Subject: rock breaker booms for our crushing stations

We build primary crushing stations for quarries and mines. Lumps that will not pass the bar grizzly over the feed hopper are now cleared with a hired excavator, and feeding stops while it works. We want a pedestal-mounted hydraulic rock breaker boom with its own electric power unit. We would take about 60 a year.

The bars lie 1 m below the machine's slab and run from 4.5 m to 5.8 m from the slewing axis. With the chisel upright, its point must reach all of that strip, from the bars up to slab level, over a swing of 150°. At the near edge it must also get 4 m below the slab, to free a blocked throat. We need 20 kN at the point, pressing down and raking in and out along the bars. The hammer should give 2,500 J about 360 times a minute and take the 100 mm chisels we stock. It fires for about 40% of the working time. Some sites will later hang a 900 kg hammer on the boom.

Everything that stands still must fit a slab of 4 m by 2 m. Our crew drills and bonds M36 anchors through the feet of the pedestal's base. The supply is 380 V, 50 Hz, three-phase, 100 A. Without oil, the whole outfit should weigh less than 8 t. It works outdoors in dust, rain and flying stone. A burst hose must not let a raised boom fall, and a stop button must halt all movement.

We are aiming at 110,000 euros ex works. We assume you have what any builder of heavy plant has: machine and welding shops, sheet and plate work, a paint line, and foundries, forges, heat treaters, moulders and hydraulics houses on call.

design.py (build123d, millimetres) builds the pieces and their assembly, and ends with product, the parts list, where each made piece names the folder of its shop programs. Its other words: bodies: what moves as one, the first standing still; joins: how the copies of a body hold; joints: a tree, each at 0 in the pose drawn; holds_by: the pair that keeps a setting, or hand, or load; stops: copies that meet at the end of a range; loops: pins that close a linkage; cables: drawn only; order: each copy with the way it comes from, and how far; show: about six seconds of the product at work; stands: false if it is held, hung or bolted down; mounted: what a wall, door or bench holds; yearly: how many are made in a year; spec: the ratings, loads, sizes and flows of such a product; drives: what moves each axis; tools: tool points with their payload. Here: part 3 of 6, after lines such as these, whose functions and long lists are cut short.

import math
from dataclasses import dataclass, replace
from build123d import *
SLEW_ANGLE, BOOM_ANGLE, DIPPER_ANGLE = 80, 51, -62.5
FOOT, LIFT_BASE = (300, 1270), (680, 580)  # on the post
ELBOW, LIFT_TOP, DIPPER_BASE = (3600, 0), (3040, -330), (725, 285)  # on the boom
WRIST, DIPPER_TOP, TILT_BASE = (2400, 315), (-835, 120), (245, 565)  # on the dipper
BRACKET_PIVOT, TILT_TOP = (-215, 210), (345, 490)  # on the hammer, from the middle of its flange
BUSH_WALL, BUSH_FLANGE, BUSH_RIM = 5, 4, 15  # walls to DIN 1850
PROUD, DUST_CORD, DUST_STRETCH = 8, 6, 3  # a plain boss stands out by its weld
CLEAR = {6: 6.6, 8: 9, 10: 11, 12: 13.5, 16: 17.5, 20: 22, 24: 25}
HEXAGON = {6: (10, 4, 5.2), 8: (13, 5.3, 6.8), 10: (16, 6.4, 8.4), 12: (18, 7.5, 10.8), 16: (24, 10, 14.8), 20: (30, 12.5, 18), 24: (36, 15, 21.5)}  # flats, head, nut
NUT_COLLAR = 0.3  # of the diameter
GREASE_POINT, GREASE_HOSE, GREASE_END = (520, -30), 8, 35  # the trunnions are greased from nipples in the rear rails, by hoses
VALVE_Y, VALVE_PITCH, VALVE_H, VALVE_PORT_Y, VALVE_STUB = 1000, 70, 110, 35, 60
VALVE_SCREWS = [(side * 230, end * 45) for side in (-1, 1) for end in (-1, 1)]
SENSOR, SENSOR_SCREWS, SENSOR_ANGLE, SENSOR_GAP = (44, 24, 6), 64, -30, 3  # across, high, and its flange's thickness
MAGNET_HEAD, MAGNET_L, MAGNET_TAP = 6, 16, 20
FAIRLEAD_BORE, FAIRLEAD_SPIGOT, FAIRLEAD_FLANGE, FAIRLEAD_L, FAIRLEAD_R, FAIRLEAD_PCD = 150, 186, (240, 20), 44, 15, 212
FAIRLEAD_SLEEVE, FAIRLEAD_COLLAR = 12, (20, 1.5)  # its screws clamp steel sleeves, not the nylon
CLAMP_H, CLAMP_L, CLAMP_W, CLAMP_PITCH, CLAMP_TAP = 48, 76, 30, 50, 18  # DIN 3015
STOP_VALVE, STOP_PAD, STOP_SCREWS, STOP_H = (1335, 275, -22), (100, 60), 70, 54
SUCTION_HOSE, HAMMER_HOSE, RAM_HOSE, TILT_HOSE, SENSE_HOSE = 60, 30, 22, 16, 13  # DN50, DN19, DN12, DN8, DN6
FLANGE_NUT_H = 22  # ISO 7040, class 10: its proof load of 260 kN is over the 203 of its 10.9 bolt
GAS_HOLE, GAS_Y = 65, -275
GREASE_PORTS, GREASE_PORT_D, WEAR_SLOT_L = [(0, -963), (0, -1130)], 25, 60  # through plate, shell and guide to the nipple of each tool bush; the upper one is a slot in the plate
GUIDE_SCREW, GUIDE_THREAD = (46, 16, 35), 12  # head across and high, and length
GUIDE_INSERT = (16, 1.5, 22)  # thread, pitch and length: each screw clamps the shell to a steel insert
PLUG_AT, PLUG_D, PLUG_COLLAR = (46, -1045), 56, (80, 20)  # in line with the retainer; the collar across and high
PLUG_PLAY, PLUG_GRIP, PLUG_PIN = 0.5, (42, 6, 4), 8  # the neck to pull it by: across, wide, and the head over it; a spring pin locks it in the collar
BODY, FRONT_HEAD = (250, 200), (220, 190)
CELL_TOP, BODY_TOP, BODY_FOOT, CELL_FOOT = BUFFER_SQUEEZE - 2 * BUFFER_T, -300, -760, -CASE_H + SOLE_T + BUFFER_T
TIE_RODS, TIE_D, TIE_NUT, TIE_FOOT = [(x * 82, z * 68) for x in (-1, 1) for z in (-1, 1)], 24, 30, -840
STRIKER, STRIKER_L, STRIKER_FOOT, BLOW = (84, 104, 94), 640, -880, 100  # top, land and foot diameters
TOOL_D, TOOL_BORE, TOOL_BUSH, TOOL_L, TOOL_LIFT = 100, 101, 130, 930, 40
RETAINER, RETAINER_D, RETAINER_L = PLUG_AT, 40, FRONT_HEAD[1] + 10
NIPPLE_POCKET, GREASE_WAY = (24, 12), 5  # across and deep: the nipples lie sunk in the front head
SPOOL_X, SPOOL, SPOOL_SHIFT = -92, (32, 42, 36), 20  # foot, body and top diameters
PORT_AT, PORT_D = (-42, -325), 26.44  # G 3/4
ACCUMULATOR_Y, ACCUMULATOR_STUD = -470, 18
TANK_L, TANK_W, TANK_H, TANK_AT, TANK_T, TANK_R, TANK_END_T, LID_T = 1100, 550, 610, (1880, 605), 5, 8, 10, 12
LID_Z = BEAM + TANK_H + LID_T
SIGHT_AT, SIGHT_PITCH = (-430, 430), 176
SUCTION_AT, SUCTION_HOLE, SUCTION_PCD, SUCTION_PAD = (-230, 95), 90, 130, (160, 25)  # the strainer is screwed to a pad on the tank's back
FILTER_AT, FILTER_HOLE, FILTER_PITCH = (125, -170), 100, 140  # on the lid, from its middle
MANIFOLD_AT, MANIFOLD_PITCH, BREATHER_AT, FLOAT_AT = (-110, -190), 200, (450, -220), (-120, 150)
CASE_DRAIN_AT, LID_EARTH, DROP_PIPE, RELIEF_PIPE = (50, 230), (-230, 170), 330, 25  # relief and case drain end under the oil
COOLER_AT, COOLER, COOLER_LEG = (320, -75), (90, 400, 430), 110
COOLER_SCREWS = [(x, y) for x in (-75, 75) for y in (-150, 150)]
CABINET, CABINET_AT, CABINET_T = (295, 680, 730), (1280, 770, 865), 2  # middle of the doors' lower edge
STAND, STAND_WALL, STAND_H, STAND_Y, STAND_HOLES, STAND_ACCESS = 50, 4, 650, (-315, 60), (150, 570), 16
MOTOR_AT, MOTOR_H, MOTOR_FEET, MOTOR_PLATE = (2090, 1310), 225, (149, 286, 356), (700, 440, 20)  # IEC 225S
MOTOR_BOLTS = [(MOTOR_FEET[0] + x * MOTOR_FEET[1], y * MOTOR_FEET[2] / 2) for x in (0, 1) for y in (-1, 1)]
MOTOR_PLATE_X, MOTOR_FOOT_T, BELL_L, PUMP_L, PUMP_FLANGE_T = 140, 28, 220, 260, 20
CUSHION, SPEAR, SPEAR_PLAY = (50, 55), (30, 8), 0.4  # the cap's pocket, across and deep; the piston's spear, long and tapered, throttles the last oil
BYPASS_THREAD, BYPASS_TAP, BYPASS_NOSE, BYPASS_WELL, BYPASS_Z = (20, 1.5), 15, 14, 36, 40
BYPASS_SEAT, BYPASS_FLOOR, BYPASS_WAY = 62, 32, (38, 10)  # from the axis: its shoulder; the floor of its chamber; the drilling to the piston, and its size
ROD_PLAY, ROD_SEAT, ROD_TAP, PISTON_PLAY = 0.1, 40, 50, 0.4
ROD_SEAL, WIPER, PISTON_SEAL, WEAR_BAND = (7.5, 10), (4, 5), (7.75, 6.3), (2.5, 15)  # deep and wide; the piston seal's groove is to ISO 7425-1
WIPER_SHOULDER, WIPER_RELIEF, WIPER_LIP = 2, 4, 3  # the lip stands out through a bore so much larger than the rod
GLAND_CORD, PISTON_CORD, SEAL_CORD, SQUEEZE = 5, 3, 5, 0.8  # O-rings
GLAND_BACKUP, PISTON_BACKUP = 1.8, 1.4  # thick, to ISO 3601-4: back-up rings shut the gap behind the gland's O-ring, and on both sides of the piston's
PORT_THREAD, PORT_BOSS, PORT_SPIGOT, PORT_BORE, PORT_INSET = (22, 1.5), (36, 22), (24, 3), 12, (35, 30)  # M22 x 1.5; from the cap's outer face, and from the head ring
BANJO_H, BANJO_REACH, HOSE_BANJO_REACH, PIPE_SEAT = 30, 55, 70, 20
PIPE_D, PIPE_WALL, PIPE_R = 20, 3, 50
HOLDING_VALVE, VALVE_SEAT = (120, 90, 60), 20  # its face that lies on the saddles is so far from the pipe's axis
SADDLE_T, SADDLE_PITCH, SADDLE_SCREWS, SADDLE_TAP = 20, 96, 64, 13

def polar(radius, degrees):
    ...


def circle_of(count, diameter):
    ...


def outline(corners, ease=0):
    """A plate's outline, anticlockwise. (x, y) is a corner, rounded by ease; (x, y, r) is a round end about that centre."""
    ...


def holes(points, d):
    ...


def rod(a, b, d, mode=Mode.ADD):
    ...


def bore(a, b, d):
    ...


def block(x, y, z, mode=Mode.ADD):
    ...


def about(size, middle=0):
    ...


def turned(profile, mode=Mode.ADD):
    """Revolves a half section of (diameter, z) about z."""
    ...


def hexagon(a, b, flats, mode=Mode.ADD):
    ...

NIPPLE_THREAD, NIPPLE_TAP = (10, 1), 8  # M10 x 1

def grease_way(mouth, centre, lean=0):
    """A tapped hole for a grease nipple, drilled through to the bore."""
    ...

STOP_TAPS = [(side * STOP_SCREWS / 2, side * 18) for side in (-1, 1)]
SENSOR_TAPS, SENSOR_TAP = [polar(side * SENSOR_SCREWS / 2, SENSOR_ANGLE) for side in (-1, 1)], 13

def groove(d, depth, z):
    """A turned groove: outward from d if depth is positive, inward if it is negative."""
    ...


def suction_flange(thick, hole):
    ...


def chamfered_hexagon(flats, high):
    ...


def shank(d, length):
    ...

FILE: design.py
def hex_bolt(d, length):  # ISO 4017
    with BuildPart() as part:
        chamfered_hexagon(*HEXAGON[d][:2])
        shank(d, length)
    return part.part


def cap_screw(d, length):  # ISO 4762
    with BuildPart() as part:
        turned([(0, 0), (1.5 * d, 0), (1.5 * d, 0.9 * d), (1.32 * d, d), (0, d)])
        hexagon((0, 0, 0.45 * d), (0, 0, d), {6: 5, 8: 6, 10: 8, 12: 10, 16: 14}[d], Mode.SUBTRACT)
        shank(d, length)
    return part.part


def nut(d, collar=0):  # ISO 7040, with a nylon insert
    flats, _, high = HEXAGON[d]
    top = high + (collar or NUT_COLLAR * d)
    with BuildPart() as part:
        chamfered_hexagon(flats, high)
        turned([(0, high), (0.94 * flats, high), (0.8 * flats, top), (0, top)])
        bore((0, 0, 0), (0, 0, 2 * d), d)
    return part.part


def make_nut_m20():  # ISO 7040, full height
    return nut(20, FLANGE_NUT_H - HEXAGON[20][2])


def make_guide_screw():
    head, high, length = GUIDE_SCREW
    with BuildPart() as part:
        rod((0, 0, 0), (0, 0, high), head)
        fillet(part.edges().sort_by(Axis.Z)[-1], 6)
        hexagon((0, 0, high - 9), (0, 0, high), 10, Mode.SUBTRACT)
        shank(GUIDE_THREAD, length)
    return part.part


def make_guide_insert():
    with BuildPart() as part:
        shank(GUIDE_INSERT[0], GUIDE_INSERT[2])
        bore((0, 0, 0), (0, 0, -GUIDE_INSERT[2]), GUIDE_THREAD)
    return part.part


def make_fairlead_sleeve():
    (collar, thick), long = FAIRLEAD_COLLAR, FAIRLEAD_FLANGE[1]
    with BuildPart() as part:
        turned([(CLEAR[8], 0), (FAIRLEAD_SLEEVE, 0), (FAIRLEAD_SLEEVE, long), (collar, long), (collar, long + thick), (CLEAR[8], long + thick)])
    return part.part


def make_eye_bolt():  # DIN 580 M16
    with BuildPart() as part:
        turned([(0, 0), (35, 0), (35, 5), (24, 13), (0, 13)])
        with Locations(Location((0, 0, 33), (90, 0, 0))):
            Torus(24.5, 7)
        shank(16, 27)
    return part.part


def make_grease_nipple():  # DIN 71412 A
    with BuildPart() as part:
        shank(10, 5.5)
        hexagon((0, 0, 0), (0, 0, 3), 11)
        turned([(0, 3), (6, 3), (4.9, 4.4), (4.9, 5.8), (6.5, 6.8), (6.5, 7.9), (3.2, 10.5), (0, 10.5)])
        bore((0, 0, -6), (0, 0, 3), 2.5)
    return part.part


def o_ring(inside, cord):
    with BuildPart() as part:
        Torus((inside + cord) / 2, cord / 2)
    return part.part


def dust_ring(pin):
    return o_ring(pin + 2 * BUSH_RIM - DUST_STRETCH, DUST_CORD)


def flat_ring(inside, outside, width):
    with BuildPart() as part:
        turned([(inside, -width / 2), (outside, -width / 2), (outside, width / 2), (inside, width / 2)])
    return part.part


def u_cup(inside, outside, width):
    """A lip seal that opens toward -z."""
    lip, w = (outside - inside) / 4, width / 2
    with BuildPart() as part:
        turned([(inside - 1.5, -w), (inside + lip, -w), (inside + 1.6 * lip, 0), (outside - 1.6 * lip, 0), (outside - lip, -w), (outside + 1, -w), (outside, w), (inside + 0.2, w)])
    return part.part


def rod_seal(ram):
    return u_cup(ram.rod, ram.rod + 2 * ROD_SEAL[0], ROD_SEAL[1])


def wiper(ram):
    """Its lip points toward +z."""
    inside, outside, w, tip = ram.rod + 1, ram.rod + 2 * WIPER[0], WIPER[1] / 2, WIPER[1] / 2 + WIPER_LIP
    with BuildPart() as part:
        turned([(inside, -w), (outside, -w), (outside, w), (ram.rod + WIPER_RELIEF - 0.5, w), (inside, tip), (ram.rod - 1, tip), (inside, 0)])
    return part.part


def gland_o_ring(ram):
    return o_ring(ram.bore - 2 * GLAND_CORD * SQUEEZE, GLAND_CORD)


def piston_o_ring(ram):
    return o_ring(ram.rod - 1, PISTON_CORD)


def gland_backup(ram):
    return flat_ring(ram.bore - 2 * GLAND_CORD * SQUEEZE, ram.bore, GLAND_BACKUP)


def piston_backup(ram):
    return flat_ring(ram.rod - ROD_PLAY, ram.rod - ROD_PLAY + 2 * PISTON_CORD * SQUEEZE, PISTON_BACKUP)


def seal_o_ring(ram):
    return o_ring(ram.bore - 2 * PISTON_SEAL[0], SEAL_CORD)


def piston_seal(ram):
    """A hard ring, which the O-ring under it presses on the bore."""
    return flat_ring(ram.bore - 2 * (PISTON_SEAL[0] - SEAL_CORD * SQUEEZE), ram.bore + 0.8, PISTON_SEAL[1] - 0.2)


def wear_band(ram):
    with BuildPart() as part:
        add(flat_ring(ram.bore - 2 * WEAR_BAND[0], ram.bore - 0.1, WEAR_BAND[1]))
        block((0, ram.bore), about(3), about(2 * WEAR_BAND[1]), Mode.SUBTRACT)
    return part.part


# ================================================================ bought: hydraulics
def ferrule(start, way, hose, length=VALVE_STUB):
    """A swivel nut and the crimped sleeve of a hose."""
    start, way = Vector(start), Vector(way).normalized()
    hexagon(start, start + way * length * 0.35, hose + 8)
    rod(start, start + way * length, hose + 7)
    bore(start + way * length * 0.5, start + way * length, hose + 0.4)


def banjo_eye(reach):
    """The ring round the hollow screw, and its neck."""
    rod((0, 0, 0), (0, 0, BANJO_H), PORT_BOSS[0])
    rod((0, 0, BANJO_H / 2), (reach, 0, BANJO_H / 2), BANJO_H - 4)
    bore((0, 0, 0), (0, 0, BANJO_H), PORT_THREAD[0] + 0.2)
    bore((0, 0, 7), (0, 0, BANJO_H - 7), 28)


def make_banjo():
    with BuildPart() as part:
        banjo_eye(BANJO_REACH)
        hexagon((BANJO_REACH - 18, 0, BANJO_H / 2), (BANJO_REACH, 0, BANJO_H / 2), BANJO_H - 2)
        bore((0, 0, BANJO_H / 2), (BANJO_REACH, 0, BANJO_H / 2), PORT_BORE)
        bore((BANJO_REACH - PIPE_SEAT, 0, BANJO_H / 2), (BANJO_REACH, 0, BANJO_H / 2), PIPE_D)
    return part.part


def make_hose_banjo():
    neck = HOSE_BANJO_REACH - 45
    with BuildPart() as part:
        banjo_eye(neck)
        ferrule((neck, 0, BANJO_H / 2), (1, 0, 0), TILT_HOSE, HOSE_BANJO_REACH - neck)
        bore((0, 0, BANJO_H / 2), (HOSE_BANJO_REACH, 0, BANJO_H / 2), 8)
    return part.part


BANJO_BOLT_L = BANJO_H + 13


def make_banjo_bolt():
    with BuildPart() as part:
        chamfered_hexagon(27, 11)
        shank(PORT_THREAD[0], BANJO_BOLT_L)
        bore((0, 0, -8), (0, 0, -BANJO_BOLT_L), PORT_BORE + 2)
        bore((-20, 0, -BANJO_H / 2), (20, 0, -BANJO_H / 2), 10)
    return part.part


def make_cushion_valve():
    """Its nose seals in the drilling to the pocket; its side holes lie in the chamber that leads to the piston."""
    waist, nose = BYPASS_WAY[0] - BYPASS_SEAT, CUSHION[0] / 2 + 1 - BYPASS_SEAT
    with BuildPart() as part:
        chamfered_hexagon(24, 12)
        shank(BYPASS_THREAD[0], BYPASS_TAP - 3)
        rod((0, 0, 0), (0, 0, nose), BYPASS_NOSE - 0.1)
        bore((0, 0, nose), (0, 0, waist + 5), 10)
        for x, y in ((BYPASS_NOSE, 0), (0, BYPASS_NOSE)):
            bore((-x, -y, waist), (x, y, waist), 6)
    return part.part


def make_grease_hose_end():
    with BuildPart() as part:
        shank(NIPPLE_THREAD[0], 6)
        ferrule((0, 0, 0), (0, 0, 1), GREASE_HOSE, GREASE_END)
        bore((0, 0, -6), (0, 0, GREASE_END), 3)
    return part.part


VALVE_OUTLETS, SADDLE_HOLES = about(60), [(x, y) for x in about(SADDLE_PITCH) for y in about(SADDLE_SCREWS)]


def make_holding_valve(hose=RAM_HOSE):
    length, wide, thick = HOLDING_VALVE
    with BuildPart() as part:
        block(about(length), about(wide), (VALVE_SEAT - thick, VALVE_SEAT))
        chamfer(part.edges(), 3)
        for x, y in SADDLE_HOLES:
            bore((x, y, -thick), (x, y, thick), CLEAR[8])
        for x, side in zip(VALVE_OUTLETS, (-1, 1)):
            ferrule((x, wide / 2, 0), (0, 1, 0), hose)
            hexagon((x, -wide / 2, 0), (x, -wide / 2 - 28, 0), 27)  # the counterbalance cartridges
            bore((x, wide, 0), (x, 0, 0), PORT_BORE)
            bore((x, 0, 0), (side * length / 2, 0, 0), PORT_BORE)
            bore((side * (length / 2 - PIPE_SEAT), 0, 0), (side * length / 2, 0, 0), PIPE_D)
    return part.part


def hose_clamp(hoses, screws):
    """Hoses (y, diameter) pass along x."""
    with BuildPart() as part:
        block(about(CLAMP_W), about(CLAMP_L), (0, CLAMP_H))
        chamfer(part.edges().filter_by(Axis.Z), 3)
        for y, d in hoses:
            bore((-CLAMP_W, y, CLAMP_H / 2), (CLAMP_W, y, CLAMP_H / 2), d + 0.4)
        for y in screws:
            bore((0, y, 0), (0, y, CLAMP_H), CLEAR[8])
    return part.part


BOOM_HOSES, FOOT_HOSES = ((21, HAMMER_HOSE), (-18, TILT_HOSE)), ((19, RAM_HOSE), (-19, RAM_HOSE))
STOP_END = STOP_PAD[0] / 2 + 130


def make_boom_clamp():
    return hose_clamp(BOOM_HOSES, (0,))


def make_foot_clamp():
    return hose_clamp(FOOT_HOSES, (0,))


def make_tilt_hose_clamp():
    return hose_clamp([(0, TILT_HOSE)], about(CLAMP_PITCH))


def make_hammer_hose_clamp():
    return hose_clamp([(0, HAMMER_HOSE)], about(CLAMP_PITCH))


def make_stop_valve():
    z = STOP_H / 2
    with BuildPart() as part:
        block(about(STOP_PAD[0]), about(STOP_PAD[1]), (0, STOP_H))
        chamfer(part.edges().filter_by(Axis.X), 3)
        hexagon((0, -STOP_PAD[1] / 2, z), (0, -STOP_PAD[1] / 2 - 18, z), 19)  # the stem
        for side in (-1, 1):
            hexagon((side * STOP_PAD[0] / 2, 0, z), (side * (STOP_PAD[0] / 2 + 25), 0, z), 41)
            ferrule((side * (STOP_PAD[0] / 2 + 25), 0, z), (side, 0, 0), HAMMER_HOSE, 105)
        bore((-STOP_END, 0, z), (STOP_END, 0, z), 19)
        for x, y in STOP_TAPS:
            bore((x, y, 0), (x, y, STOP_H), CLEAR[8])
    return part.part


ELBOW_OUT, ELBOW_END = 88, 150

def make_hammer_elbow():
    with BuildPart() as part:
        shank(PORT_D, 16)
        hexagon((0, 0, 0), (0, 0, 14), 36)
        rod((0, 0, 0), (0, 0, ELBOW_OUT + 18), 34)
        rod((0, 0, ELBOW_OUT), (50, 0, ELBOW_OUT), 30)
        ferrule((45, 0, ELBOW_OUT), (1, 0, 0), HAMMER_HOSE, ELBOW_END - 45)
        bore((0, 0, -16), (0, 0, ELBOW_OUT), 18)
        bore((0, 0, ELBOW_OUT), (ELBOW_END, 0, ELBOW_OUT), 18)
    return part.part


SECTIONS = [(k - 1.5) * VALVE_PITCH for k in range(4)]  # dipper, tilt, hammer, lift; then the inlet, and slew at the other end
VALVE_HALF, VALVE_W, VALVE_FOOT = 3 * VALVE_PITCH, 130, 15
INLET_X, SUPPLY_Z, SLEW_PORTS = 2.5 * VALVE_PITCH, (28, 80), about(44)
TEE_X, TEE_Z, TEE_STUB = -280, 85, 55
SECTION_HOSE = (RAM_HOSE, TILT_HOSE, HAMMER_HOSE, RAM_HOSE)


def make_valve_bank():
    with BuildPart() as part:
        block(about(2 * VALVE_HALF + 70), about(VALVE_W), (0, VALVE_FOOT))
        for x in (-INLET_X, *SECTIONS, INLET_X):
            block(about(VALVE_PITCH - 3, x), about(VALVE_W), (0, VALVE_H))
        block(about(2 * VALVE_HALF - 4), about(VALVE_W - 6), (0, VALVE_H - 3))
        for x in (-INLET_X, *SECTIONS):
            block(about(48, x), (VALVE_W / 2, VALVE_W / 2 + 110), (10, 100))  # solenoid pilot module
            block(about(44, x), (-VALVE_W / 2 - 55, -VALVE_W / 2), (20, 80))  # lever cap of the manual override
            rod((x, -VALVE_W / 2 - 35, 50), (x, -VALVE_W / 2 - 170, 110), 10)
            with Locations((x, -VALVE_W / 2 - 170, 110)):
                Sphere(14)
        for x, d in zip(SECTIONS, SECTION_HOSE):
            for y in (-VALVE_PORT_Y, VALVE_PORT_Y):
                ferrule((x, y, VALVE_H), (0, 0, 1), d)
        for y in SLEW_PORTS:  # a tee on each port of the slew section
            rod((2 - VALVE_HALF, y, TEE_Z), (TEE_X, y, TEE_Z), 20)
            block(about(26, TEE_X), about(26, y), about(26, TEE_Z))
            ferrule((TEE_X - 13, y, TEE_Z), (-1, 0, 0), TILT_HOSE, TEE_STUB - 13)
            ferrule((TEE_X, y, TEE_Z - 13), (0, 0, -1), TILT_HOSE, TEE_STUB - 13)
        ferrule((INLET_X, 0, VALVE_H), (0, 0, 1), SENSE_HOSE)
        for z in SUPPLY_Z:
            ferrule((INLET_X, VALVE_W / 2, z), (0, 1, 0), HAMMER_HOSE)
        for x, y in VALVE_SCREWS:
            bore((x, y, 0), (x, y, VALVE_FOOT), CLEAR[10])
    return part.part


# ================================================================ bought: percussion cell, along z, its left side at +y
def cell_section(size, z):
    with BuildSketch(Plane.XY.offset(z)) as sketch:
        Rectangle(*size)
        chamfer(sketch.vertices(), 10)
    return sketch.sketch


def shaft(*steps):
    """Cuts a stepped bore of (diameter, from, to) on the cell's axis."""
    for d, low, high in steps:
        bore((0, 0, low), (0, 0, high), d)


# Supply pressure always lies under the striker, and on both ends of the hollow spool, whose larger top holds it down: the upper chamber drains and the striker rises.
# After 70 mm it opens the pilot chamber to the supply, which lifts the spool by its lower shoulder: the upper chamber is fed and the striker falls.
# Just before the blow its waist joins the pilot chamber to the return, and the spool drops again.
SLEEVE_D, SLEEVE_FOOT, LAND_FOOT = 130, -390, -700
UPPER_Z, RETURN_Z, PILOT_Z, LOWER_Z = CHAMBERS = (-399, -550, -596, -682)
SPOOL_FOOT, SPOOL_SHOULDERS, SPOOL_L, SPOOL_BORE, SPOOL_CAP_FOOT = -510, (45, 143), 175, 14, -345
GALLERY_D, GALLERY_Y, PILOT_D, PILOT_AT = 13, 78, 8, (-100, -35)


def make_back_head():
    with BuildPart() as part:
        extrude(cell_section(BODY, BODY_TOP), CELL_TOP - BODY_TOP)
        shaft((120, BODY_TOP, CELL_TOP - 60))  # nitrogen, 16 bar
        hexagon((BODY[0] / 2, 0, GAS_Y), (BODY[0] / 2 + 22, 0, GAS_Y), 27)  # charging valve
        bore((0, 0, GAS_Y), (BODY[0] / 2, 0, GAS_Y), 6)
        for x, y in TIE_RODS:
            bore((x, y, BODY_TOP), (x, y, CELL_TOP), TIE_D + 1)
    return part.part


def make_cell_body():
    top, land, foot = STRIKER
    with BuildPart() as part:
        extrude(cell_section(BODY, BODY_FOOT), BODY_TOP - BODY_FOOT)
        shaft((SLEEVE_D, SLEEVE_FOOT, BODY_TOP), (land + 0.1, LAND_FOOT, SLEEVE_FOOT), (foot + 0.1, BODY_FOOT, LAND_FOOT), (foot + 15, *about(10, LAND_FOOT - 35)))
        shaft(*[(land + 16, *about(18, z)) for z in CHAMBERS])
        pilot_z, feed_z, vent_z = SPOOL_FOOT + SPOOL_SHOULDERS[0] - PILOT_D, SPOOL_FOOT - PILOT_D, SPOOL_CAP_FOOT - PILOT_D / 2
        for d, low in ((SPOOL_BORE + 6, feed_z - PILOT_D), (SPOOL[0] + 0.1, SPOOL_FOOT), (SPOOL[1] + 0.1, pilot_z - PILOT_D / 2 - 1)):
            bore((SPOOL_X, 0, low), (SPOOL_X, 0, BODY_TOP), d)
        bore((0, 0, UPPER_Z), (SPOOL_X, 0, UPPER_Z), GALLERY_D)
        for side, chamber, ways in ((1, LOWER_Z, ((UPPER_Z + SPOOL_SHIFT, GALLERY_D), (feed_z, GALLERY_D))), (-1, RETURN_Z, ((UPPER_Z - SPOOL_SHIFT, GALLERY_D), (vent_z, PILOT_D - 1)))):
            x, y = PORT_AT[0], side * GALLERY_Y  # supply on the left, return on the right
            bore((x, side * (BODY[1] / 2 - 20), PORT_AT[1]), (x, side * BODY[1] / 2, PORT_AT[1]), PORT_D)
            bore((x, y, PORT_AT[1]), (x, y, chamber - GALLERY_D), GALLERY_D + 3)
            bore((x, y, chamber), (0, 0, chamber), GALLERY_D)
            for z, d in ways:
                bore((x, y, z), (SPOOL_X, 0, z), d)
        bore((*PILOT_AT, PILOT_Z - PILOT_D), (*PILOT_AT, pilot_z + PILOT_D), PILOT_D + 2)
        bore((*PILOT_AT, PILOT_Z), (0, 0, PILOT_Z), PILOT_D)
        bore((*PILOT_AT, pilot_z), (SPOOL_X, 0, pilot_z), PILOT_D)
        bore((0, 0, LOWER_Z), (100, 0, LOWER_Z), 14)
        bore((95, 0, LOWER_Z - 8), (95, 0, ACCUMULATOR_Y + 8), 16)
        bore((90, 0, ACCUMULATOR_Y), (BODY[0] / 2, 0, ACCUMULATOR_Y), 14)
        bore((BODY[0] / 2 - ACCUMULATOR_STUD - 2, 0, ACCUMULATOR_Y), (BODY[0] / 2, 0, ACCUMULATOR_Y), 24)
        for x, y in TIE_RODS:
            bore((x, y, BODY_FOOT), (x, y, BODY_TOP), TIE_D + 1)
    return part.part


def make_seal_sleeve():
    with BuildPart() as part:
        rod((0, 0, SLEEVE_FOOT), (0, 0, BODY_TOP), SLEEVE_D)
        shaft((STRIKER[0] + 0.1, SLEEVE_FOOT, BODY_TOP), *[(STRIKER[0] + 15, *about(10, z)) for z in GAS_SEAL_Z])
    return part.part


GAS_SEAL_Z = (BODY_TOP - 20, BODY_TOP - 55)


def make_striker():
    top, land, foot = STRIKER
    z = STRIKER_FOOT
    steps = [(foot, 205), (land, 270), (foot, 335), (land, 385), (top, STRIKER_L - 4)]
    profile = [(0, z), (foot - 8, z), (foot, z + 4)]
    for (d, high), (next_d, _) in zip(steps, steps[1:] + [(top, 0)]):
        profile += [(d, z + high)] + [(next_d, z + high)] * (d != next_d)
    with BuildPart() as part:
        turned(profile + [(top - 8, z + STRIKER_L), (0, z + STRIKER_L)])
        for high in (220, 237, 254, 350, 367):  # balancing grooves
            groove(land, -1, about(2, z + high))
    return part.part


def make_spool():
    (foot, body, top), (low, high) = SPOOL, SPOOL_SHOULDERS
    with BuildPart() as part:
        turned([(SPOOL_BORE, 0), (foot, 0), (foot, low), (body, low), (body, high), (top, high), (top, SPOOL_L), (SPOOL_BORE, SPOOL_L)])
        groove(body, -7, about(SPOOL_SHIFT + GALLERY_D, UPPER_Z - SPOOL_SHIFT / 2 - SPOOL_FOOT))
    return part.part


def make_spool_cap():
    foot, roof = SPOOL_CAP_FOOT - BODY_TOP, SPOOL_FOOT + SPOOL_L + SPOOL_SHIFT - BODY_TOP
    with BuildPart() as part:
        rod((0, 0, foot), (0, 0, 0), SPOOL[1] + 0.1)
        bore((0, 0, foot), (0, 0, roof), SPOOL[2] + 0.1)
        bore((0, 0, foot), (0, 0, roof + 4), SPOOL_BORE + 6)
    return part.part


def make_accumulator():
    with BuildPart() as part:
        turned([(14, -ACCUMULATOR_STUD), (24, -ACCUMULATOR_STUD), (24, 0), (170, 0), (170, 32), (130, 32), (120, 56), (0, 56), (0, 46), (80, 44), (104, 27), (80, 10), (14, 8)])
        for x, y in circle_of(12, 150):
            rod((x, y, 32), (x, y, 42), 15)
    return part.part


BUSH_TOP, THRUST_Z, UPPER_BUSH_FOOT, LOWER_BUSH_TOP = -900, -930, -1010, -1110
TOOL_TOP, TOOL_HEAD = STRIKER_FOOT - TOOL_LIFT, 85
TOOL_NIPPLES, NIPPLE_SEAT = [(x, side, z) for x, z in GREASE_PORTS for side in (-1, 1)], FRONT_HEAD[1] / 2 - NIPPLE_POCKET[1]


def make_front_head():
    with BuildPart() as part:
        extrude(cell_section(FRONT_HEAD, CELL_FOOT), BODY_FOOT - CELL_FOOT)
        shaft((110, CELL_FOOT, BODY_FOOT), (TOOL_BUSH, CELL_FOOT, BUSH_TOP))
        bore((RETAINER[0], -FRONT_HEAD[1], RETAINER[1]), (RETAINER[0], FRONT_HEAD[1], RETAINER[1]), RETAINER_D + 0.2)
        for x, y in TIE_RODS:
            bore((x, y, TIE_FOOT - 5), (x, y, BODY_FOOT), TIE_D)
        for x, side, z in TOOL_NIPPLES:
            bore((x, side * NIPPLE_SEAT, z), (x, side * FRONT_HEAD[1], z), NIPPLE_POCKET[0])
            grease_way((x, side * NIPPLE_SEAT, z), (0, 0, z))
    return part.part


def bush_grease_way(z):
    bore((0, -TOOL_BUSH, z), (0, TOOL_BUSH, z), GREASE_WAY)
    groove(TOOL_BORE, 2, about(2 * GREASE_WAY, z))


def make_upper_tool_bush():
    with BuildPart() as part:
        turned([(TOOL_BORE, UPPER_BUSH_FOOT), (TOOL_BUSH, UPPER_BUSH_FOOT), (TOOL_BUSH, BUSH_TOP), (TOOL_HEAD + 1, BUSH_TOP), (TOOL_HEAD + 1, THRUST_Z), (TOOL_BORE, THRUST_Z)])
        bush_grease_way(GREASE_PORTS[0][1])
    return part.part


def make_lower_tool_bush():
    with BuildPart() as part:
        turned([(TOOL_BORE + 6, CELL_FOOT), (TOOL_BUSH, CELL_FOOT), (TOOL_BUSH, LOWER_BUSH_TOP), (TOOL_BORE, LOWER_BUSH_TOP), (TOOL_BORE, CELL_FOOT + 3)])
        bush_grease_way(GREASE_PORTS[1][1])
    return part.part


def make_tie_rod():
    with BuildPart() as part:
        rod((0, 0, TIE_FOOT), (0, 0, CELL_TOP + TIE_NUT + 3), TIE_D)
        hexagon((0, 0, CELL_TOP), (0, 0, CELL_TOP + TIE_NUT), 41)
    return part.part


def make_tool():
    tip, shoulder, flat_top = TOOL_TOP - TOOL_L, THRUST_Z - TOOL_LIFT, RETAINER[1] + RETAINER_D / 2
    with BuildPart() as part:
        turned([(0, tip), (24, tip), (TOOL_D, tip + 170), (TOOL_D, shoulder - 2), (TOOL_D - 4, shoulder), (TOOL_HEAD, shoulder), (TOOL_HEAD, TOOL_TOP - 3), (TOOL_HEAD - 6, TOOL_TOP), (0, TOOL_TOP)])
        block((RETAINER[0] - RETAINER_D / 2 - 0.5, TOOL_D), about(2 * TOOL_D), (flat_top - RETAINER_D - TOOL_LIFT - 5, flat_top), Mode.SUBTRACT)
    return part.part


def make_retainer():
    with BuildPart() as part:
        Cylinder(RETAINER_D / 2, RETAINER_L)
        chamfer(part.edges().filter_by(GeomType.CIRCLE), 2)
    return part.part


def make_plug_pin():  # ISO 8752
    with BuildPart() as part:
        turned([(PLUG_PIN - 3, 0), (PLUG_PIN - 1, 0), (PLUG_PIN, 2), (PLUG_PIN, PLUG_COLLAR[0] - 2), (PLUG_PIN - 1, PLUG_COLLAR[0]), (PLUG_PIN - 3, PLUG_COLLAR[0])])
        block((0, PLUG_PIN), about(1), (0, PLUG_COLLAR[0]), Mode.SUBTRACT)
    return part.part


# ================================================================ bought: power unit
MOTOR_SHAFT, PUMP_SHAFT, BELL_T, BELL_PCD, PUMP_PITCH = (60, 140), (32, 60), 18, 400, 181  # IEC 225S B35; SAE C two-bolt flange
BELL_BOLTS, MOTOR_SPIGOT, MOTOR_ENTRY = circle_of(8, BELL_PCD), (350, 5), Vector(80, 0, 262)  # flange FF400
MOTOR_KEY, PUMP_KEY, COUPLING_FIT = (18, 4), (10, 3), 0.03  # DIN 6885: wide, and high above the shaft
MOTOR_CORE, PUMP_CORE = (230, 110, 480), (90, -40, -170)  # the rotor and the barrel of pistons: across, from, to


def shaft_room(shaft, core):
    """The bearing seats and the air gap inside a motor or pump."""
    way = math.copysign(1, core[1])
    bore((-way * 20, 0, 0), (core[2] + way * 32, 0, 0), shaft[0] + 0.1)
    bore((core[1] - way, 0, 0), (core[2] + way, 0, 0), core[0] + 2)


def keyed_shaft(shaft, key, core):
    way = math.copysign(1, core[1])
    with BuildPart() as part:
        rod((-way * shaft[1], 0, 0), (core[2] + way * 30, 0, 0), shaft[0])
        rod((core[1], 0, 0), (core[2], 0, 0), core[0])
        block(sorted((-way * 18, -way * (shaft[1] - 5))), about(key[0]), (0, shaft[0] / 2 + key[1]))
    return part.part


def make_motor_rotor():
    return keyed_shaft(MOTOR_SHAFT, MOTOR_KEY, MOTOR_CORE)


def make_pump_shaft():
    return keyed_shaft(PUMP_SHAFT, PUMP_KEY, PUMP_CORE)


def make_motor():
    with BuildPart() as part:
        rod((0, 0, 0), (22, 0, 0), 2 * MOTOR_H - 4)
        rod((0, 0, 0), (-MOTOR_SPIGOT[1], 0, 0), MOTOR_SPIGOT[0] - 0.1)
        rod((22, 0, 0), (70, 0, 0), 330)
        rod((70, 0, 0), (520, 0, 0), 370)
        with BuildSketch(Plane.YZ.offset(80)):
            with PolarLocations(195, 15, -15, 225):
                Rectangle(30, 6)
        extrude(amount=430)  # cooling fins
        rod((520, 0, 0), (680, 0, 0), 420)
        fillet(part.edges().filter_by(GeomType.CIRCLE).sort_by(Axis.X)[-1], 50)
        block(about(170, 200), about(190), (170, 300))  # terminal box, and its cable gland
        hexagon(MOTOR_ENTRY, MOTOR_ENTRY + Vector(40, 0, 0), GLAND_SIZES[40][0])
        bore(MOTOR_ENTRY, MOTOR_ENTRY + Vector(60, 0, 0), GLAND_SIZES[40][2] + 0.2)
        for side in (-1, 1):
            block(about(MOTOR_FEET[1] + 80, MOTOR_FEET[0] + MOTOR_FEET[1] / 2), sorted((side * 90, side * 215)), (-MOTOR_H, MOTOR_FOOT_T - MOTOR_H))
            block(about(MOTOR_FEET[1] + 80, MOTOR_FEET[0] + MOTOR_FEET[1] / 2), sorted((side * 90, side * 125)), (-MOTOR_H, -120))
        shaft_room(MOTOR_SHAFT, MOTOR_CORE)
        for x, y in MOTOR_BOLTS:
            bore((x, y, -MOTOR_H), (x, y, MOTOR_FOOT_T - MOTOR_H), 18.5)
        for y, z in BELL_BOLTS:
            bore((0, y, z), (22, y, z), 16)
    return part.part


def make_bell_housing():
    with BuildPart() as part:
        turned([(300, 0), (2 * MOTOR_H - 4, 0), (2 * MOTOR_H - 4, BELL_T), (320, BELL_T), (230, BELL_L), (127, BELL_L), (127, BELL_L - 25), (210, BELL_L - 25)])
        bore((0, 0, 0), (0, 0, MOTOR_SPIGOT[1] + 1), MOTOR_SPIGOT[0])
        for x, y in BELL_BOLTS:
            bore((x, y, 0), (x, y, BELL_T), CLEAR[16])
        for x in about(PUMP_PITCH):
            bore((x, 0, BELL_L - 25), (x, 0, BELL_L), 16)
    return part.part


def make_coupling():
    start, end = 60, BELL_L - 26
    with BuildPart() as part:
        turned([(0, start), (105, start), (105, 125), (135, 125), (135, 175), (90, 175), (90, end), (0, end)])
        for shaft, key, z in ((MOTOR_SHAFT, MOTOR_KEY, (start, MOTOR_SHAFT[1])), (PUMP_SHAFT, PUMP_KEY, (BELL_L - PUMP_SHAFT[1], end))):
            bore((0, 0, z[0]), (0, 0, z[1]), shaft[0] - COUPLING_FIT)
            block((0, shaft[0] / 2 + key[1] + 0.3), about(key[0]), z, Mode.SUBTRACT)
    return part.part


PUMP_W, PUMP_NECK, PUMP_OUTLET_X, SUCTION_STUB = 190, (130, 90), -130, 90
SENSE_PORT, CASE_PORT = (-PUMP_L + 40, 25, PUMP_W / 2 + 22), (-130, PUMP_W / 2, 40)


def make_pump():
    with BuildPart() as part:
        with BuildSketch(Plane.YZ):
            SlotOverall(PUMP_PITCH + 40, PUMP_NECK[0] + 10, rotation=90)
        extrude(amount=-PUMP_FLANGE_T)
        rod((0, 0, 0), (-PUMP_NECK[1], 0, 0), PUMP_NECK[0])
        with BuildSketch(Plane.YZ.offset(-PUMP_NECK[1])):
            RectangleRounded(PUMP_W, PUMP_W, 35)
        extrude(amount=PUMP_NECK[1] - PUMP_L)
        ferrule(SENSE_PORT, (0, 1, 0), SENSE_HOSE)
        ferrule(CASE_PORT, (0, 1, 0), RAM_HOSE)
        block((-PUMP_L + 10, -PUMP_L + 70), about(50), (PUMP_W / 2, PUMP_W / 2 + 45))  # load-sensing regulator
        rod((0, 0, 0), (12, 0, 0), 126.9)
        shaft_room(PUMP_SHAFT, PUMP_CORE)
        ferrule((-PUMP_L, 0, 0), (-1, 0, 0), SUCTION_HOSE, SUCTION_STUB)
        ferrule((PUMP_OUTLET_X, 0, PUMP_W / 2), (0, 0, 1), HAMMER_HOSE)
        for z in about(PUMP_PITCH):
            bore((0, 0, z), (-PUMP_FLANGE_T, 0, z), CLEAR[16])
    return part.part


STRAINER_HEAD, STRAINER_L, STRAINER_OUTLET = (100, 130), 230, 70  # across and long; how far it reaches into the tank; the outlet's height


def make_suction_strainer():
    """Unscrewing the cover lets the foot valve shut the tank off: then the element comes out, or the hose off, with the tank full."""
    (head, high), body = STRAINER_HEAD, SUCTION_HOLE - 4
    with BuildPart() as part:
        add(suction_flange(FOOT_T, body - 10))
        turned([(body - 10, -STRAINER_L), (body, -STRAINER_L), (body, 0), (head, 0), (head, high), (0, high), (0, high - 10), (body - 10, high - 10)])
        hexagon((0, 0, high), (0, 0, high + 14), 36)  # the cover
        rod((head / 2 - 15, 0, STRAINER_OUTLET), (head / 2 + 10, 0, STRAINER_OUTLET), SUCTION_HOSE + 4)
        ferrule((head / 2 + 10, 0, STRAINER_OUTLET), (1, 0, 0), SUCTION_HOSE, SUCTION_STUB)
        bore((0, 0, STRAINER_OUTLET), (head + SUCTION_STUB, 0, STRAINER_OUTLET), SUCTION_HOSE - 12)
    return part.part


FILTER_H, FILTER_INLET, FOOT_T = 150, -40, 12


def make_return_filter():
    with BuildPart() as part:
        with BuildSketch():
            SlotOverall(FILTER_PITCH + 30, 120)
            holes([(x, 0) for x in about(FILTER_PITCH)], CLEAR[10])
        extrude(amount=FOOT_T)
        turned([(0, -330), (FILTER_HOLE - 4, -330), (FILTER_HOLE - 4, 0), (105, 0), (105, 95), (118, 95), (118, FILTER_H - 8), (102, FILTER_H), (0, FILTER_H)])
        ferrule((*polar(50, FILTER_INLET), 50), (*polar(1, FILTER_INLET), 0), HAMMER_HOSE)
    return part.part


MANIFOLD = (170, 90, 70)


def make_manifold():
    length, wide, high = MANIFOLD
    with BuildPart() as part:
        block(about(MANIFOLD_PITCH + 30), about(wide), (0, FOOT_T))
        block(about(length), about(wide), (0, high))
        rod((20, 0, high), (20, 0, high + 50), 70)  # bowl of the pressure filter
        hexagon((-50, 10, high), (-50, 10, high + 45), 27)  # relief valve, and its pipe into the tank
        turned([(RELIEF_PIPE - 4, 0), (RELIEF_PIPE - 4, -DROP_PIPE), (RELIEF_PIPE, -DROP_PIPE), (RELIEF_PIPE, 0)])
        for x in about(110):
            rod((x, -wide / 2, 45), (x, -wide / 2 - 15, 45), 16)
            rod((x, -wide / 2 - 15, 45), (x, -wide / 2 - 45, 45), 68)  # gauges
            ferrule((x, wide / 2, 40), (0, 1, 0), HAMMER_HOSE)
        for x in about(MANIFOLD_PITCH):
            bore((x, 0, 0), (x, 0, FOOT_T), CLEAR[10])
    return part.part


COOLER_TOP = COOLER_LEG + COOLER[2]
FAN_ENTRY = Vector(COOLER[0] / 2 + 140, 105, COOLER_LEG + COOLER[2] / 2)


def make_cooler():
    thick, wide, high = COOLER
    middle = COOLER_LEG + high / 2
    with BuildPart() as part:
        block(about(thick - 10), about(wide), (COOLER_LEG, COOLER_TOP))
        for z in (COOLER_LEG, COOLER_TOP - 50):
            block(about(thick), about(wide), (z, z + 50))  # header tanks
        with BuildSketch(Plane.XY.offset(COOLER_LEG + 50)):
            with Locations((-thick / 2 + 5, 0)), GridLocations(0, 20, 1, 19):
                Rectangle(6, 8)
        extrude(amount=high - 100, mode=Mode.SUBTRACT)  # air ways between the tubes
        rod((0, 0, middle), (thick / 2 + 70, 0, middle), high - 110)
        rod((0, 0, middle), (thick / 2 + 190, 0, middle), 130)  # fan and its motor
        block(about(60, FAN_ENTRY.X), (0, FAN_ENTRY.Y - 15), about(50, middle))  # terminal box, and its cable gland
        hexagon(FAN_ENTRY, FAN_ENTRY - Vector(0, 20, 0), GLAND_SIZES[20][0])
        bore(FAN_ENTRY, FAN_ENTRY - Vector(0, 25, 0), GLAND_SIZES[20][2] + 0.2)
        for y in about(300):
            block(about(180), about(40, y), (0, FOOT_T))
            block(about(50), about(8, y), (0, COOLER_LEG))
        ferrule((0, wide / 2, COOLER_TOP - 25), (0, 1, 0), HAMMER_HOSE, 45)
        block(about(40), (-wide / 2 - 50, -wide / 2), about(40, COOLER_TOP - 25))
        ferrule((0, -wide / 2 - 28, COOLER_TOP - 45), (0, 0, -1), HAMMER_HOSE)
        for x, y in COOLER_SCREWS:
            bore((x, y, 0), (x, y, FOOT_T), CLEAR[10])
    return part.part


def make_breather():
    with BuildPart() as part:
        shank(PORT_THREAD[0], LID_T)
        hexagon((0, 0, 0), (0, 0, 14), 30)
        turned([(0, 14), (40, 14), (40, 40), (76, 40), (76, 75), (60, 85), (0, 85)])
    return part.part


def make_level_switch():
    with BuildPart() as part:
        shank(PORT_THREAD[0], LID_T)
        hexagon((0, 0, 0), (0, 0, 14), 30)
        rod((0, 0, 14), (0, 0, 55), 28)
        rod((0, 0, 0), (0, 0, -300), 12)
        rod((0, 0, -240), (0, 0, -285), 19)
    return part.part


def make_drain_plug():
    with BuildPart() as part:
        chamfered_hexagon(32, 14)
        shank(PORT_THREAD[0], 13)
    return part.part


SIGHT_T = 20


def make_sight_glass():
    with BuildPart() as part:
        with BuildSketch():
            SlotOverall(SIGHT_PITCH + 36, 36, rotation=90)
            holes([(0, y) for y in about(SIGHT_PITCH)], CLEAR[10])
        extrude(amount=SIGHT_T)
    return part.part


def make_sight_screw():
    length = SIGHT_T + TANK_END_T
    with BuildPart() as part:
        chamfered_hexagon(17, 7)
        shank(10, length)
        bore((0, 0, -6), (0, 0, -length), 5)
        bore((0, -10, -SIGHT_T / 2), (0, 10, -SIGHT_T / 2), 4)
    return part.part


# A bonded seal lies under each screw of the manhole cover, whose hole goes through to the oil
BONDED_SEAL_ID = 10.7  # inside of the rubber lip
BONDED_SEAL_OD = 16  # outside
BONDED_SEAL_T = 1.5  # thickness of the steel ring
BONDED_SEAL_WEB = 12.61  # inside of the steel ring
BONDED_SEAL_LIP = 0.22  # the lip stands out by this on each side, free


def make_bonded_seal_ring():
    with BuildPart() as ring:
        with BuildSketch():
            Circle(BONDED_SEAL_OD / 2)
            Circle(BONDED_SEAL_WEB / 2, mode=Mode.SUBTRACT)
        extrude(amount=BONDED_SEAL_T)
    return ring.part


def make_bonded_seal_lip():
    r, w = BONDED_SEAL_ID / 2, BONDED_SEAL_WEB / 2 - 0.01
    with BuildPart() as lip:
        with BuildSketch(Plane.XZ):  # highest near the bore, sloping to the steel
            Polygon((r, 0.3 * BONDED_SEAL_T), (r + 0.25 * (w - r), -BONDED_SEAL_LIP), (r + 0.5 * (w - r), -BONDED_SEAL_LIP), (w, 0), (w, BONDED_SEAL_T), (r + 0.5 * (w - r), BONDED_SEAL_T + BONDED_SEAL_LIP), (r + 0.25 * (w - r), BONDED_SEAL_T + BONDED_SEAL_LIP), (r, 0.7 * BONDED_SEAL_T), align=None)
        revolve(axis=Axis.Z)
    return lip.part


def make_drain_fitting():
    with BuildPart() as part:
        shank(PORT_THREAD[0], LID_T)
        hexagon((0, 0, 0), (0, 0, 14), 30)
        ferrule((0, 0, 14), (0, 0, 1), RAM_HOSE)
        rod((0, 0, 0), (0, 0, -DROP_PIPE), 18)
        bore((0, 0, -DROP_PIPE), (0, 0, 14 + VALVE_STUB), PORT_BORE)
    return part.part


EARTH_STUD_H = 22


def make_slew_sensor():
    across, high, flange = SENSOR
    with BuildPart() as part:
        with BuildSketch():
            SlotCenterToCenter(SENSOR_SCREWS, 16, rotation=SENSOR_ANGLE)
            holes(SENSOR_TAPS, CLEAR[6])
        extrude(amount=flange)
        rod((0, 0, 0), (0, 0, high), across)
        rod((0, 0, high / 2), SENSOR_PLUG, 15)  # an M12 plug
    return part.part


SENSOR_PLUG = Vector(-SENSOR[0], 0, SENSOR[1] / 2)


def make_slew_magnet():
    with BuildPart() as part:
        chamfered_hexagon(HEXAGON[10][0], MAGNET_HEAD)
        shank(10, MAGNET_L)
    return part.part


def make_earth_stud():
    with BuildPart() as part:
        chamfered_hexagon(16, 6)
        shank(10, LID_T)
        rod((0, 0, 0), (0, 0, EARTH_STUD_H), 10)
        turned([(0, 6), (22, 6), (22, 10), (0, 10)])  # the lugs
        hexagon((0, 0, 10), (0, 0, 18), 16)
    return part.part


# The cabinet's devices: place (y, z) on its back wall, and size (deep, wide, high)
DEVICES = {"Isolator": ((80, 330), (150, 90, 160)), "Contactor": ((240, 200), (130, 85, 130)), "Soft starter": ((-170, 220), (180, 130, 220)),
           "Power supply": ((230, 590), (110, 60, 125)), "Valve controller": ((-110, 580), (60, 220, 150)),
           "Fan breaker": ((295, 400), (85, 45, 90)), "Control breaker": ((130, 590), (75, 54, 90)), "Earth bar": ((130, 80), (40, 90, 70)),
           "Safety relay": ((62, 600), (120, 45, 100))}
DOOR_T, BACK_T, DOOR_SEAM, DEVICE_FOOT = 20, 10, 20, 4
DOOR_H, DOOR_LAP, DOOR_LAND = CABINET[2] - 16, 12, 8  # each door laps over a raised lip round its doorway, whose edge is turned out flat
DOOR_FOAM, DOOR_BITE = (10, 6), 2  # its gasket, wide and thick, and how far the lip sinks into it
DOOR_Y = {"Front": (-CABINET[1] / 2, DOOR_SEAM - 1.5), "Rear": (DOOR_SEAM + 1.5, CABINET[1] / 2)}
BACK_X = CABINET[0] - BACK_T
STOP_AT, LAMP_AT, KNOB_AT, HANDLE_AT, SOCKETS = (87, 420), (187, 420), (80, 330), (-35, 410), [(105, 70), (150, 70)]
JOYSTICK_SOCKET, DOOR_EARTH = (105, 330), (270, 90)  # on the far side; a stud inside each door
SIDE_STOP_AT, RESET_AT = (105, 560), (105, 450)  # on the far side too, behind the boom's sweep
GLANDS = {"mains": (90, 290, 40), "motor": (160, 200, 40), "fan": (220, 290, 20), "earth": (225, 130, 20)}  # x, y, thread
GLAND_SIZES = {40: (53, 46, 30, 15), 20: (25, 27, 10, 9)}  # across flats, high, cable, thread's length
STAND_TAPS = [(y, LID_Z + z - CABINET_AT[2]) for y in STAND_Y for z in STAND_HOLES]


def device_screws(name):
    (y, z), size = DEVICES[name]
    return [(y, h) for h in about(size[2] + 20, z)]


def door_panel(y, x, inset, mode=Mode.ADD):
    """A block within a door's outline."""
    block(x, (y[0] + inset, y[1] - inset), (inset, DOOR_H - inset), mode)


def door_gasket(y):
    (wide, thick), middle = DOOR_FOAM, DOOR_LAP - DOOR_LAND / 2
    with BuildPart() as part:
        door_panel(y, (CABINET_T, CABINET_T + thick), middle - wide / 2)
        door_panel(y, (0, DOOR_T), middle + wide / 2, Mode.SUBTRACT)
    return part.part


def make_enclosure():
    (deep, wide, high), lip = CABINET, CABINET_T + DOOR_FOAM[1] - DOOR_BITE
    with BuildPart() as part:
        block((DOOR_T, deep), about(wide), (0, high))
        block((DOOR_T + CABINET_T, BACK_X), about(wide - 2 * CABINET_T), (CABINET_T, high - CABINET_T), Mode.SUBTRACT)
        block((DOOR_T, 2 * DOOR_T), about(2 * DOOR_LAP, DOOR_SEAM), (0, high))  # centre post
        for y in DOOR_Y.values():
            door_panel(y, (lip, DOOR_T), DOOR_LAP - CABINET_T)
            door_panel(y, (lip, lip + CABINET_T), DOOR_LAP - DOOR_LAND)
            door_panel(y, (0, 2 * DOOR_T), DOOR_LAP, Mode.SUBTRACT)
        block((BACK_X + 3, deep - CABINET_T), about(wide - 2 * CABINET_T), (CABINET_T, high - CABINET_T), Mode.SUBTRACT)  # behind the mounting plate
        extrude(Plane.XZ * outline([(-20, high - 14), (-18, high - 15), (DOOR_T, high - 2), (DOOR_T, high)]), wide / 2, both=True)  # rain lip
        for y, z in STAND_TAPS + [p for name in DEVICES for p in device_screws(name)]:
            rod((BACK_X, y, z), (deep, y, z), 16)
        for y, z in STAND_TAPS:
            bore((BACK_X, y, z), (deep, y, z), 8)
        for y, z in [p for name in DEVICES for p in device_screws(name)]:
            bore((BACK_X, y, z), (deep - 1, y, z), 6)
        for x, y, d in GLANDS.values():
            bore((x, y, 0), (x, y, CABINET_T), d + 0.2)
        for x, z in SOCKETS:
            bore((x, -wide / 2, z), (x, 0, z), 22.3)
        for x, z in (JOYSTICK_SOCKET, SIDE_STOP_AT, RESET_AT):
            bore((x, wide / 2, z), (x, 0, z), 22.3)
    return part.part


def door(y, openings):
    with BuildPart() as part:
        door_panel(y, (0, DOOR_T), 0)
        door_panel(y, (CABINET_T, DOOR_T), CABINET_T, Mode.SUBTRACT)
        stud_y = math.copysign(DOOR_EARTH[0], sum(y))
        rod((CABINET_T, stud_y, DOOR_EARTH[1]), (DOOR_T - 2, stud_y, DOOR_EARTH[1]), 8)
        for side, high in openings:
            bore((0, side, high), (DOOR_T, side, high), 22.3)
    return part.part


def make_front_door():
    return door(DOOR_Y["Front"], [HANDLE_AT])


def make_rear_door():
    return door(DOOR_Y["Rear"], [STOP_AT, LAMP_AT, KNOB_AT])


def make_door_handle():
    with BuildPart() as part:
        add(panel_device([(22, 10), (18, 10), (18, 40)], 16))
        block(about(30), (-20, 100), (0, 10))
        block((-95, 10), about(18), (30, 42))
    return part.part


def device(name):
    (y, z), (deep, wide, high) = DEVICES[name]
    with BuildPart() as part:
        block((BACK_X - deep, BACK_X), about(wide, y), about(high - 50, z))
        block((BACK_X - deep / 2, BACK_X), about(wide, y), about(high, z))  # terminals above and below
        block((BACK_X - DEVICE_FOOT, BACK_X), about(30, y), about(high + 40, z))
        for side, h in device_screws(name):
            bore((BACK_X - DEVICE_FOOT, side, h), (BACK_X, side, h), CLEAR[6])
    return part.part


def panel_device(head, tail):
    """For a 22 mm hole; the panel's face is z = 0."""
    with BuildPart() as part:
        turned([(0, -tail), (20, -tail), (20, -14), (22, -14), (22, 0), *head, (0, head[-1][1])])
    return part.part


def make_stop_button():
    return panel_device([(30, 0), (30, 14), (24, 14), (24, 22), (40, 24), (40, 32), (26, 39)], 55)


def make_reset_button():
    return panel_device([(30, 0), (30, 12), (22, 12), (22, 10)], 45)


def make_pilot_lamp():
    return panel_device([(30, 0), (30, 8), (24, 15)], 45)


def make_isolator_knob():
    return panel_device([(66, 0), (66, 14), (40, 18), (36, 42)], BACK_X - DEVICES["Isolator"][1][0])


def make_socket():
    return panel_device([(36, 0), (36, 6), (30, 6), (30, 24)], 25)


def locknut(d, flats):
    with BuildPart() as part:
        hexagon((0, 0, 0), (0, 0, 6), flats)
        bore((0, 0, 0), (0, 0, 6), d)
    return part.part


def make_panel_nut():
    return locknut(22, 27)


def cable_gland(d):
    flats, high, cable, length = GLAND_SIZES[d]
    with BuildPart() as part:
        turned([(0, -length), (d, -length), (d, 0), (flats - 2, 0), (flats - 2, 0.8 * high), (cable + 4, high), (0, high)])
        for z in ((0, 0.2 * high), (0.3 * high, 0.65 * high)):  # body and dome nut
            hexagon((0, 0, z[0]), (0, 0, z[1]), flats)
        bore((0, 0, -length), (0, 0, high), cable + 0.2)
    return part.part


def gland_nut(d):
    return locknut(d, GLAND_SIZES[d][0])


# ================================================================ where the pieces go, and in what order
X, Y, Z = Vector(1, 0, 0), Vector(0, 1, 0), Vector(0, 0, 1)
ALONG, OVERTURNED = Rot(0, 90, 0), Rot(180, 0, 0)  # z along x; z the other way
SIDES = (-1, 1)  # left and right
PLACES, BODIES, JOINS = {}, {"base": []}, []


def frame(origin, z_dir, x_dir=None):
    return Location(Plane(origin, x_dir=x_dir, z_dir=z_dir))


def flat(point, angle=0, z=0):
    return Pos(*point[:2], z) * Rot(0, 0, angle)


def facing(link, point, z, angle=0):
    """A place on a link whose z points out to that side."""
    return link * flat(point, angle, z) * (OVERTURNED if z < 0 else Location())


def layer(link, side, inner, thick):
    """The place of a plate that is drawn in the link's side view."""
    return link * Pos(0, 0, inner if side > 0 else -inner - thick)


def spot(place, *point):
    return (place * Pos(*point)).position


def heading(place, way):
    return (spot(place, way) - place.position).normalized()


def figures(vector):
    return [round(v, 8) for v in vector]


def copies(piece, shape):
    return [place * shape for place in PLACES[piece]]


class Group:
    """Pieces that are put together aside, in the order in which they are fitted."""

    def __init__(self, name, body):
        self.name, self.body, self.steps = name, body, []

    def name_copy(self, piece, place, body=None):
        PLACES.setdefault(piece, []).append(place)
        BODIES.setdefault(body or self.body, []).append(name := f"{piece}-{len(PLACES[piece])}")
        return name

    def put(self, names, *moves):
        way = {"path": [figures(move) for move in moves]} if moves[1:] else {"from": figures(moves[0].normalized()), "travel": round(moves[0].length)}
        self.steps.append({"put": list(names), **way})

    def fit(self, piece, *places, way=Z, travel=100, before=(), body=None, **joined):
        """Fits copies of a piece, each from a direction of its own frame; before: the moves that lead there, outward; weld=[...] and the like join them."""
        names, ways = [], {}
        for place in places:
            names.append(self.name_copy(piece, place, body))
            ways.setdefault(tuple(figures(heading(place, way))), []).append(names[-1])
            JOINS.extend([names[-1], other, kind] for kind, others in joined.items() for other in others)
        for direction, together in ways.items():
            self.put(together, Vector(direction) * travel, *before)
        return names

    def bolt(self, size, *places, grip=0, kind="Bolt", before=()):
        """Bolts of (diameter, length), with a nut under the grip if there is one."""
        names = self.fit(f"{kind} M{size[0]}x{size[1]}", *places, travel=size[1] + 1, before=before)
        if grip:
            self.fit(f"Nut M{size[0]}", *[place * Pos(0, 0, -grip) * OVERTURNED for place in places], travel=size[1] - grip + 1, before=before)
        return names

    def take(self, other, way, travel, *before):
        self.steps.append({"group": other.name, "steps": other.steps})
        self.put([f"@{other.name}"], way.normalized() * travel, *before)

    def nipple(self, place, radius, z, angle=0):
        self.fit("Grease nipple", place * flat((0, 0), angle, z) * Pos(radius, 0, 0) * ALONG, travel=8)


PLAN = Rot(0, 0, 270 - SLEW_ANGLE)  # the post seen from above: x ahead, y to its left
POST = PLAN * Rot(90, 0, 0)
BOOM = POST * flat(FOOT, BOOM_ANGLE)
DIPPER = BOOM * flat(ELBOW, DIPPER_ANGLE - BOOM_ANGLE)
HAMMER = DIPPER * flat(WRIST, -DIPPER_ANGLE) * Pos(-BRACKET_PIVOT[0], -BRACKET_PIVOT[1], 0)
CELL = HAMMER * Rot(-90, 0, 0)
AHEAD, ACROSS = heading(POST, X), heading(POST, Z)

# Each pin of the arm: the link that holds it, where, its bosses and pin, and the slant of its cross bolt.
PINS = {"foot": (POST, FOOT, "Boss 90", "Foot pin", 90), "lift base": (POST, LIFT_BASE, "Boss 90", "Lift base pin", 15),
        "lift top": (BOOM, LIFT_TOP, "Long boss 90", "Lift top pin", 0), "elbow": (BOOM, ELBOW, "Tall boss 90", "Elbow pin", 90),
        "dipper base": (BOOM, DIPPER_BASE, "Long boss 80", "Pin 80", 30), "dipper top": (DIPPER, DIPPER_TOP, "Long boss 80", "Pin 80", 90),
        "tilt base": (DIPPER, TILT_BASE, "Long boss 70", "Tilt base pin", 0), "wrist": (DIPPER, WRIST, "Boss 80", "Pin 80", 125),
        "tilt top": (HAMMER, TILT_TOP, "Boss 70", "Tilt top pin", -10)}


def pin_centre(pivot):
    return spot(PINS[pivot][0], *PINS[pivot][1], 0)
